Laboratories spin, mix, roughly measure and store liquid samples in throwaway vessels. They need a 50 ml graduated conical centrifuge tube with a screw cap. Spinning must gather the solids in the tip, the user must see the level without opening the cap, and a closed sample must travel without leaking. A hand, rack or rotor adapter always holds the tube, so it need not stand alone. The adapter supports cone and barrel during a spin.

The sample may touch only clean, inert surfaces. The outside is wiped with 70% ethanol or dilute bleach.

A moulder of plastic laboratory ware will make it. Some of its tools can be fed only through a cold sprue, which leaves a stub to trim. Hand work on each tube is not affordable.

| Need | Target or limit |
|---|---|
| Volume a year | 10 million |
| Price ex works | 0.18 dollars at most |
| Contents | 50 ml, with 3 ml or more of air when closed |
| Reading | every 5 ml or finer, within 2%; 50 ml mark visible with the cap on |
| Existing racks and adapters | 115 ± 1 mm high with cap; holes 29.8 mm; conical seats 15 mm deep, 65 to 75° included |
| Cap width | 35.5 mm at most (rack pitch 36 mm) |
| Empty mass | 14 g at most |
| Spin | 12,000 x g in an adapter |
| Inner pressure | 95 kPa without leaking (air transport) |
| Closing | 0.7 N m and 2.5 turns at most; survives 1.2 N m |
| Heat | 121 °C for 15 min, empty, cap loosened |
| Cold | -80 °C with 40 ml inside |

The designer's answer:

**What the spin and the flight ask**

At 12,000 x g, 50 g of water and a 12 g tube press on the adapter with 0.062 × 117,700 = 7.3 kN. Near the cone, 86 mm of water gives 10.1 MPa. A free wall 1.05 mm thick would see 10.1 × 12.8 / 1.05 = 123 MPa, over three times what polypropylene bears. No affordable wall carries that alone, so the tube is a thin liner shaped to its adapter.

The 95 kPa case has no such support. It pushes the cap off with 0.095 × π/4 × 27.35² = 56 N, and the cap and its seal must bear that unaided.

**Fitting 50 ml under the cap**

The 29.8 mm hole sets the barrel. I make it 29.3 mm at the top and 27.7 mm at the cone, a taper of about half a degree a side that also frees it from its mould. A cone 15 mm long with a 6.5 mm tip has an included angle of 70.5°.

The wall is 1.05 mm. At 1.5 mm the barrel alone would gain π × 26 × 86 × 0.45 = 3.2 cm³, or 3 g, and break the 14 g limit. The narrower bore would also push the 50 ml level up behind the cap. With 1.05 mm the tube holds 50 ml at 101 mm above the tip. I put a small step there, from 29.3 to 29.5 mm, and let it serve as the 50 ml line. The skirt ends 2 mm above it.

**One plastic for both pieces**

Polystyrene is clearer but softens below 121 °C. Polycarbonate survives the heat but costs more. Medical polypropylene takes the heat, ethanol and bleach at a price that suits a throwaway tube. Its milky wall still shows the level.

The cap is polypropylene too. A polyethylene cap would have little margin at 121 °C. With one plastic, cap and tube also shrink alike in the freezer, so the seal keeps its squeeze.

**Sealing without a liner**

A liner or O-ring adds a piece, an assembly step and another material against the sample. The price rules it out.

A flat rim alone is the next choice. Friction in the thread and under the rim takes about 9.5 N mm for each newton of clamping, so 0.7 N m gives at most 74 N against the 56 N of pressure. Polypropylene creeps, and that margin would fade in storage.

I therefore seal inside the mouth with a thin flared lip on a plug. Its land is 27.61 mm across in a 27.35 mm bore, a squeeze of 0.26 mm. With land and bore each at ± 0.08 mm, 0.10 to 0.42 mm remains. The lip seals on its diameter, so it does not depend on clamping. The rim meeting the cap's ceiling is the stop and a second seal.

The lip is 0.55 mm thick. At nominal squeeze its hoop stress is about 0.26 / 27.6 × 1300 = 12 MPa, and at the tightest 20 MPa. With some 2 mm of its height working, it presses with 2π × 12 × 0.55 × 2 = 83 N all round. At a friction of 0.25 that drags with 0.28 N m, or 0.46 N m for the tightest pair. A lip of full wall thickness would about double this and, in the tightest pair, use up the 0.7 N m before the rim seats.

A 15° lead-in, 0.5 mm a side, opens the mouth to 28.4 mm, so the lip enters freely and is pressed in gradually.

**Two turns of thread**

The thread is 31 mm across with a 3 mm pitch, two turns on the neck and one and a half in the cap. The cap is free after 750°, or 2.1 turns. A 1.5 mm pitch would need over four turns for the same travel.

The helix angle is 1.8°, far below a friction angle of about 14°, so the cap stays shut without a latch. The ridges overlap by 0.5 mm. Each end tapers away over 30°, which helps a tilted cap find the groove.

**A scale that follows the bore**

Evenly spaced lines would be about half a millilitre wrong at 25 ml, because the bore widens upward. Each line's height is worked out from the inside shape instead. There are 17 lines from 5 to 45 ml in 2.5 ml steps, 4.8 mm apart at the bottom and 4.4 mm at the top, with the fives longer.

At 5 ml, 2% is only 0.19 mm of height. Printed lines would have to register that closely on every tube. Lines engraved in the mould, standing 0.1 mm proud, keep their place. Two raised triangles point up to the 50 ml step. Numerals and a writing patch need no such accuracy and are printed; the program leaves them out. Their ink has yet to be tested against wiping with ethanol and bleach.

**Moulding ten million**

Both pieces are injection moulded. Blow moulding would leave the bore uncontrolled, and both seal and scale depend on it.

The tube has a one-piece polished cavity, a long core and two neck splits for the thread. The core alone forms the bore, so no split line crosses the seal. The gate is central in the tip, which balances the flow round the core. It must be a hot tip like the cap's, as a cold sprue would leave a stub here too. Its mark sits in a 0.25 mm dimple, clear of the adapter. The raised marks are low enough to strip from the cavity.

An unscrewing core for the cap would be dear and slow. I make the thread shallow and round with 45° flanks, so the warm cap strips off a fixed core with about 5% stretch. A solid plug would cool slowly, so the top has a groove and the wall folds down and up again at about 1 mm thick.

A cold sprue would leave a stub at the cap's centre, for a drill to trim to a small pip. I estimate 0.08 dollars a cap for this, a heavy share of the price. Over ten million caps that is 0.8 million dollars a year, for the kind of work the brief can't afford. The cap therefore has a hot-tip tool, which removes the step but costs more to build. Its gate leaves a mark 0.15 mm high, in the dished disc and over 2 mm below the cap's top.

**Bought items and order of assembly**

There are no bought parts, only resin, blue concentrate and ink. Tubes and caps are moulded and cooled; with the hot tip, no stub is left to trim. The barrel is surface-treated, printed and cured. The tube is then held while a torque-limited chuck screws the cap on from above. Until then it is open, so how clean its inside stays must be tested as well. Samples are tested for leaks, and the rest are bagged.

**Check against the brief**

| Target | Verdict |
|---|---|
| 50 ml and 3 ml of air | Met: 4.7 ml up to the plug's lower edge |
| Reading every 5 ml, within 2% | Steps met at 2.5 ml; accuracy to be tested, hardest at 5 ml |
| 50 ml mark visible | Met: 2 mm below the skirt |
| Height; hole; seat | Met: 115 mm; 29.5 mm at the widest below the cap; 15 mm and 70.5° |
| Cap width | Met: 34.2 mm over the ribs |
| Mass | Met: about 12 g |
| 12,000 x g | Missed as yet: the adapters in use are still to be measured against the skirt's edge; the spin itself to be tested, in a fitting adapter only |
| 95 kPa | Stress met: barrel 0.095 × 13.6 / 1.05 = 1.2 MPa; cap disc, taken as flat, 1.27 × 0.095 × (11.4 / 1.2)² = 11 MPa, against about 30 MPa at yield. Leakage, and the fold and thread that carry the cap's load, to be tested |
| Turns | Met: 2.1 from where the threads engage |
| 0.7 N m to close | To be tested; the tightest pair leaves 0.24 N m to seat the rim |
| 1.2 N m | Rim stress met: about 115 N on 32 mm², 3.6 MPa of that 30 MPa, for the loosest pair; the whole closure to be tested |
| 121 °C | To be tested, with the cap more than 1.5 turns loose. At 1.5 turns the thread's play lets it sink to 4.5 − 1.6 = 2.9 mm above its seat, where the lip just meets the lead-in; a looser setting that surely vents must be worked out first |
| -80 °C | Room met: 40 ml freezes to about 44 ml. Toughness to be tested, as polypropylene is brittle when cold |
| Price | Not costed in full; two pieces, one plastic, no liner, a thread that strips off its core and a cap with no stub to trim serve it, but the hot-tip tools cost more to build, and the whole must be costed against 0.18 dollars before release |
| 10 million a year | Served by moulding in many cavities; output to be tested |

The cap must stand clear of the adapter's edge, or a spin may tear it off and spill the sample. Before release the adapters in use must be measured against the skirt's edge, 103 mm above the tip, and the skirt shortened if any reaches it, which may cost some thread. The model doesn't have this change: its skirt is at full length.

Some weak spots remain. The thread has nearly 1.6 mm of axial play, so a loosened cap feels slack. Aromatic and chlorinated solvents attack the plastic within days, so to them it isn't inert. That stays open: the buyer must be asked whether such samples occur, as they would need another vessel.

design.py (build123d, millimetres) builds the pieces and their assembly, and ends with product, the parts list, where each made piece names the folder of its shop programs. Its other words: bodies: what moves as one, the first standing still; joints: a tree, each at 0 in the pose drawn; holds_by: the pair that keeps a setting, or hand, or load; stops: copies that meet at the end of a range; order: each copy with the way it comes from, and how far; show: about six seconds of the product at work; stands: false if it is held, hung or bolted down; comes_out: pulls right out; tube: a soft hose that may be pinched shut; yearly: how many are made in a year; spec: the ratings, loads, sizes and flows of such a product; lead: screwed in along its way; tolerances: datums, sizes and fits that matter, by piece.

FILE: design.py
"""50 ml graduated conical centrifuge tube with a plug-seal screw cap."""
from math import copysign, cos, pi, radians, sin, tan

from build123d import *


HEIGHT = 115
WALL = 1.05
CAP_WALL = 1.2
BORE_DRAFT = 0.5  # in the tube's neck and the cap's skirt

# Tube: barrel and cone to the "tube 50" standard of racks and rotors
BARREL_TOP_D = 29.3
BARREL_FOOT_D = 27.7
CONE_H = 15
TIP_D = 6.5
CONE_EDGE_R = 1
NECK_Z = 101  # the step at the neck's foot is the 50 ml line
NECK_D = 29.5
RIM_Z = HEIGHT - CAP_WALL
RIM_R = 0.2
MOUTH_LEAD, MOUTH_ANGLE = 0.5, 15  # lead-in: a side, and from the axis
DIMPLE_D, DIMPLE_DEPTH = 3.5, 0.25  # sinks the gate's mark in the tip
GATE_D, GATE_H = 1.2, 0.15  # the gate's mark, on tube and cap alike
FLOOR = WALL + DIMPLE_DEPTH

# Thread of neck and cap: the maker's own, 31 x 3, right hand, one start; round and shallow, so that the cap strips off its core
THREAD_D = 31
CAP_BORE, CAP_CREST_D = 31.3, 30
PITCH, TURNS, CAP_TURNS = 3, 2, 1.5
FLANK, CREST_R, ROOT_R = 45, 0.25, 0.5
THREAD_UNDER_RIM = 1.6
THREAD_Z = RIM_Z - THREAD_UNDER_RIM - TURNS * PITCH
RUNOUT_ARC, RUNOUT_TAPER = 30, 0.9  # each end tapers to a point, so that a tilted cap finds the groove
THREAD_SUNK, THREAD_FOOT = 0.1, 0.07  # the ridge stands on a foot that is rooted in its wall
CREST_W = 2 * CREST_R * tan(radians(90 - FLANK) / 2)  # between the flanks, at the crest's height
RIDGE_STEP = CREST_W + (THREAD_D - CAP_CREST_D) / 2 * tan(radians(FLANK))  # the cap's ridge under the neck's, flanks touching

# Seal: the plug ends in a thin flared lip, whose land springs against the bore
SEAL_Z = RIM_Z - 4.2  # middle of the land
SQUEEZE, SEAL_BAND = 0.26, 0.08  # on the diameter; land and bore each plus or minus the band, which leaves 0.10 to 0.42
LAND_H, SEAL_WALL = 0.3, 0.55
NOSE_H, NOSE_LEAD, NOSE_W, NOSE_R = 0.4, 0.2, 0.3, 0.15
PLUG_D = 27.2  # above the lip, where it is clear of the bore

# Graduation; angles run from the front toward the right
FIRST_ML, STEP_ML, TICKS = 5, 2.5, 17
TICK_R = 0.3
MARK_H = 0.1  # engraved in the mould, the marks stand on an unbroken wall
TICK_START, LONG_ARC, SHORT_ARC = -14, 52, 40
POINTER_X = (-2.3, 5.3)
POINTER_W, POINTER_H, POINTER_Z = 3.2, 4.2, 94.5

# Cap
CAP_D = 33.5
CAP_H = 12
CAP_DRAFT = 1
SHOULDER_R = 2
EDGE_R = 0.3
LIP_H, LIP_TAPER = 0.6, 0.2
SKIRT_LEAD = 0.3
RIBS = 72
RIB_D, RIB_PROUD, RIB_H = 1.0, 0.35, 9.4
GROOVE_D = 25.6
GROOVE_DEPTH = 2.4
GROOVE_DRAFT = 4
DISC_D, DISC_SUNK, DISH = 22.8, 1.1, 1.3
SEAT_R, PLUG_ROOT_R = 0.7, 0.2
CAP_Z = HEIGHT - CAP_H
SKIRT_BORE = CAP_BORE + 2 * (RIM_Z - CAP_Z - SKIRT_LEAD) * tan(radians(BORE_DRAFT))


def barrel(z):
    """Outside radius of the barrel at a height."""
    return (BARREL_FOOT_D + (BARREL_TOP_D - BARREL_FOOT_D) * (z - CONE_H) / (NECK_Z - CONE_H)) / 2


# Inside of the tube, as (radius, height) from the floor to the lead-in
HALF_CONE = Vector(BARREL_FOOT_D / 2 - TIP_D / 2, CONE_H).normalized()
LEAD_Z = RIM_Z - MOUTH_LEAD / tan(radians(MOUTH_ANGLE))
KNUCKLE_Z = CONE_H + WALL * HALF_CONE.X / (1 + HALF_CONE.Y)
BORE = [(TIP_D / 2 + (FLOOR * HALF_CONE.X - WALL) / HALF_CONE.Y, FLOOR), (barrel(KNUCKLE_Z) - WALL, KNUCKLE_Z),
        *[(BARREL_TOP_D / 2 - WALL + (z - NECK_Z) * tan(radians(BORE_DRAFT)), z) for z in (NECK_Z, LEAD_Z)]]
SEAL_BORE = BARREL_TOP_D - 2 * WALL + 2 * (SEAL_Z - NECK_Z) * tan(radians(BORE_DRAFT))
LAND_D = SEAL_BORE + SQUEEZE


def level(ml):
    """Height above the tip at which the tube holds so many millilitres."""
    left = ml * 1000
    for (r0, z0), (r1, z1) in zip(BORE, BORE[1:]):
        slope = (r1 - r0) / (z1 - z0)
        r = (r0**3 + 3 * slope * left / pi) ** (1 / 3)
        if r <= r1:
            return z0 + (r - r0) / slope
        left -= pi * (r1**3 - r0**3) / (3 * slope)


def corners(sketch, *points):
    return [sketch.vertices().sort_by_distance(point)[0] for point in points]


def thread(root_d, crest_d, z, turns):
    """A round helical ridge that has its full height from +x at height z on, and tapers into the wall beyond both ends."""
    way, slope = copysign(1, crest_d - root_d), tan(radians(FLANK))
    foot, root = root_d / 2 - way * THREAD_SUNK, way * THREAD_FOOT
    apex = crest_d / 2 - foot + way * CREST_W / 2 / slope
    half = abs(apex - root) * slope
    side = [(0, half + ROOT_R / 2), (root, half + ROOT_R / 2), (root, half)]
    with BuildSketch(mode=Mode.PRIVATE) as section:
        Polygon(*side, (apex, 0), *[(x, -y) for x, y in side[::-1]], align=None)
        fillet(corners(section, (apex, 0)), CREST_R)
        fillet(corners(section, (root, half), (root, -half)), ROOT_R)

    def at(angle, size=1):
        return Rot(Z=angle) * Pos(foot, 0, z + PITCH * angle / 360) * Rot(X=90) * section.face().scale(size, about=(0, 0, 0))

    with BuildPart(mode=Mode.PRIVATE) as ridge:
        for start in range(0, int(360 * turns), 180):
            sweep(at(start), Rot(Z=start) * Edge.make_helix(PITCH, PITCH / 2, foot, (0, 0, z + PITCH * start / 360)), is_frenet=True)
        for end, arc in ((0, -RUNOUT_ARC), (360 * turns, RUNOUT_ARC)):
            loft([at(end + arc * share, 1 - RUNOUT_TAPER * share) for share in (0, 0.5, 1)])
    return ridge.part


def make_tube():
    """The tip is at z = 0, and the scale faces -y."""
    dimple = [(0, DIMPLE_DEPTH - GATE_H), (GATE_D / 2, DIMPLE_DEPTH - GATE_H), (GATE_D / 2, DIMPLE_DEPTH),
              (DIMPLE_D / 2 - 2 * DIMPLE_DEPTH, DIMPLE_DEPTH), (DIMPLE_D / 2, 0)]
    with BuildPart() as tube:
        with BuildSketch(Plane.XZ) as wall:
            Polygon(*dimple, (TIP_D / 2, 0), (BARREL_FOOT_D / 2, CONE_H), (BARREL_TOP_D / 2, NECK_Z), (NECK_D / 2, NECK_Z),
                    (NECK_D / 2, RIM_Z), (BORE[-1][0] + MOUTH_LEAD, RIM_Z), *BORE[::-1], (0, FLOOR), align=None)
            fillet(corners(wall, (TIP_D / 2, 0), (BARREL_FOOT_D / 2, CONE_H), *dimple[3:], BORE[-1]), CONE_EDGE_R)
            fillet(corners(wall, *BORE[:2]), WALL / 2)
            fillet(corners(wall, (NECK_D / 2, RIM_Z)), RIM_R)
        revolve()
        add(thread(NECK_D, THREAD_D, THREAD_Z, TURNS))

        # A line every 2.5 ml, long at the fives
        for i in range(TICKS):
            z = level(FIRST_ML + i * STEP_ML)
            with BuildSketch(Plane.XZ.rotated((0, 0, TICK_START - 90))):
                with Locations((barrel(z) + MARK_H - TICK_R, z)):
                    Circle(TICK_R)
            revolve(revolution_arc=SHORT_ARC if i % 2 else LONG_ARC)

        # Two pointers to the 50 ml line, whose faces follow the barrel
        with BuildPart():
            with BuildSketch(Plane.XZ):
                with Locations([(x, POINTER_Z) for x in POINTER_X]):
                    Polygon((-POINTER_W / 2, 0), (POINTER_W / 2, 0), (0, POINTER_H), align=None)
            extrude(amount=NECK_D)
            with BuildSketch(Plane.XZ):
                Polygon((BARREL_FOOT_D / 2 - MARK_H, CONE_H), (BARREL_FOOT_D / 2 + MARK_H, CONE_H),
                        (BARREL_TOP_D / 2 + MARK_H, NECK_Z), (BARREL_TOP_D / 2 - MARK_H, NECK_Z), align=None)
            revolve(mode=Mode.INTERSECT)
    return tube.part


def make_cap():
    """The skirt's open end is at z = 0."""
    draft, lean = radians(CAP_DRAFT), tan(radians(GROOVE_DRAFT))
    ceiling = RIM_Z - CAP_Z
    floor, disc = CAP_H - GROOVE_DEPTH, CAP_H - DISC_SUNK
    shoulder = (CAP_D / 2 - (CAP_H - LIP_H) * tan(draft), CAP_H)
    groove = [(GROOVE_D / 2, CAP_H), (GROOVE_D / 2 - GROOVE_DEPTH * lean, floor),
              (DISC_D / 2 + (disc - floor) * lean, floor), (DISC_D / 2, disc)]
    fold = (groove[2][0] - WALL, floor - WALL)
    land = [(LAND_D / 2, SEAL_Z - CAP_Z + way * LAND_H / 2) for way in (-1, 1)]
    nose = [(LAND_D / 2 - NOSE_LEAD - back, land[0][1] - NOSE_H) for back in (NOSE_W, 0)]
    waist = PLUG_D / 2 - (ceiling - fold[1]) * tan(draft)
    seal = [(waist - SEAL_WALL, fold[1]), *nose, *land, (waist, fold[1])]
    seat = [(PLUG_D / 2, ceiling), (CAP_BORE / 2, ceiling)]
    mouth = [(SKIRT_BORE / 2, SKIRT_LEAD), (SKIRT_BORE / 2 + SKIRT_LEAD, 0)]
    with BuildPart() as cap:
        with BuildSketch(Plane.XZ) as wall:
            with BuildLine():
                # Outside: lip, skirt, top ring, groove, dished disc
                Polyline(mouth[1], (CAP_D / 2 - LIP_TAPER, 0), (CAP_D / 2, LIP_H), shoulder, *groove)
                dish = TangentArc((0, disc - DISH), groove[-1], tangent=(1, 0))
                # Inside: disc, plug with its sealing lip, seat for the rim, bore, lead-in
                under = TangentArc((0, disc - DISH - CAP_WALL), (DISC_D / 2 - WALL, disc - CAP_WALL), tangent=(1, 0))
                Line(dish @ 0, under @ 0)
                Polyline(under @ 1, fold, *seal, *seat, *mouth)
            make_face()
            fillet(corners(wall, shoulder), SHOULDER_R)
            fillet(corners(wall, seat[0]), PLUG_ROOT_R)
            fillet(corners(wall, seat[1]), SEAT_R)
            fillet(corners(wall, *groove, under @ 1, fold, seal[0], *land), EDGE_R)
            fillet(corners(wall, *nose), NOSE_R)
        revolve()

        # Thread: screwed home, its upper flank bears on the underside of the neck's ridge
        add(thread(SKIRT_BORE, CAP_CREST_D, THREAD_Z - CAP_Z - RIDGE_STEP, CAP_TURNS))

        # The hot tip's mark, in the middle of the disc
        with Locations((0, 0, CAP_H - DISC_SUNK - DISH)):
            Cylinder(GATE_D / 2, 2 * GATE_H)

        # Grip ribs, leaning with the skirt and rounded off under the shoulder
        with BuildPart(mode=Mode.PRIVATE) as rib:
            with BuildSketch(Plane((CAP_D / 2 + RIB_PROUD - RIB_D / 2, 0, LIP_H), x_dir=(-1, 0, 0))):
                Circle(RIB_D / 2)
            extrude(amount=RIB_H, dir=(-sin(draft), 0, cos(draft)))
            fillet(rib.edges().sort_by(Axis.Z)[-1], EDGE_R)
        with PolarLocations(0, RIBS):
            add(rib.part)
    return cap.part


if __name__ == "__main__":
    tube, cap = make_tube(), make_cap()
    assembly = Compound(children=[
        Location((0, 0, 0)) * tube,  # Tube-1
        Location((0, 0, CAP_Z)) * cap,  # Cap-1
    ])

OPEN = 360 * TURNS + RUNOUT_ARC
PLUG_UP = round(360 * (LEAD_Z - SEAL_Z + LAND_H / 2) / PITCH)  # the land has risen to the mouth's lead-in
PLUG_OUT = PLUG_UP + round(360 * SQUEEZE / 2 / tan(radians(MOUTH_ANGLE)) / PITCH)
DRAG = [[10, 290], [PLUG_UP, 235], [PLUG_OUT, 5], [OPEN, 5]]  # the lip's friction, which eases with the bore's draft
CAP_GRIP = {"grip": "Cap-1", "at": [CAP_D / 2 + RIB_PROUD, 0, CAP_Z + CAP_H / 2], "hold": "Tube-1", "source": "worked"}
CAP_TURN = {"joint": "cap", "by": [["Cap-1", "Tube-1"]], **CAP_GRIP}
TUBE_GRIP = {"mate": "tube 50 hole", "grip": "Tube-1", "at": [BARREL_TOP_D / 2, 0, POINTER_Z], "by": ["weight"], "source": "worked"}

product = {
    "name": "50 ml conical centrifuge tube with screw cap",
    "yearly": 10_000_000,
    "pieces": {
        "Tube": {"folder": "tube", "material": "PP medical", "finish": "clear"},
        "Cap": {"folder": "cap", "material": "PP medical", "finish": "#14489c plastic"},
    },
    "bodies": {"tube": ["Tube-1"], "cap": ["Cap-1"]},
    "joints": [{"name": "cap", "type": "screw", "on": "tube", "moves": "cap", "at": [0, 0, RIM_Z], "axis": [0, 0, 1],
                "pitch": PITCH, "range": [0, OPEN], "comes_out": True, "holds_by": ["Cap-1", "Tube-1"]}],
    "stops": [{"joint": "cap", "at": 0, "between": ["Cap-1", "Tube-1"]}],  # the rim on its seat
    "order": [{"put": ["Tube-1"]}, {"put": ["Cap-1"], "from": [0, 0, 1], "travel": CAP_H, "lead": PITCH, "at": [0, 0, RIM_Z]}],
    "show": [{"move": {"cap": OPEN}, "seconds": 3}, {"move": {"cap": 0}, "seconds": 3}],
    "stands": False,  # a hand, rack or rotor holds it
    "tolerances": {"Tube": {"features": [{"at": [SEAL_BORE / 2, 0, SEAL_Z], "size": [-SEAL_BAND, SEAL_BAND]}]},
                   "Cap": {"features": [{"at": [LAND_D / 2, 0, SEAL_Z - CAP_Z], "size": [-SEAL_BAND, SEAL_BAND]}]}},
    "spec": {
        "size": [CAP_D + 2 * RIB_PROUD, CAP_D + 2 * RIB_PROUD, HEIGHT], "grams": 12,
        "mates": [["Tube-1", "tube 50"]],
        "wetted": ["Tube-1", "Cap-1"], "meets": ["water", "ethanol", "bleach", "autoclave"],  # autoclaved with the cap 1.5 turns loose
        "range_c": [-80, 121], "bar": 0.95, "rcf": 12000,
        "loads": [{"in": "Tube-1", "bar": 0.95}, {"joint": "cap", "newton_metres": 1.2}],
        "acts": [  # with the tube empty; full, it weighs 0.6 N
            {"act": "tube from hole", **TUBE_GRIP, "curve": [[0, 0], [1, 0.12], [70, 0.12]]},
            {"act": "screw cap open", "from": 0, "to": OPEN, **CAP_TURN, "curve": [[0, 0], [3, 330], *DRAG]},
            {"act": "lift cap off", "mate": "tube neck", "by": ["weight"], **CAP_GRIP, "curve": [[0, 0], [1, 0.025], [15, 0.025]]},
            {"act": "screw cap close", "from": OPEN, "to": 0, **CAP_TURN, "curve": [*DRAG[::-1], [0, 600]]},
            {"act": "tube into hole", **TUBE_GRIP, "curve": [[0, -0.12], [69, -0.12], [70, 0]]},
        ],
    },
}
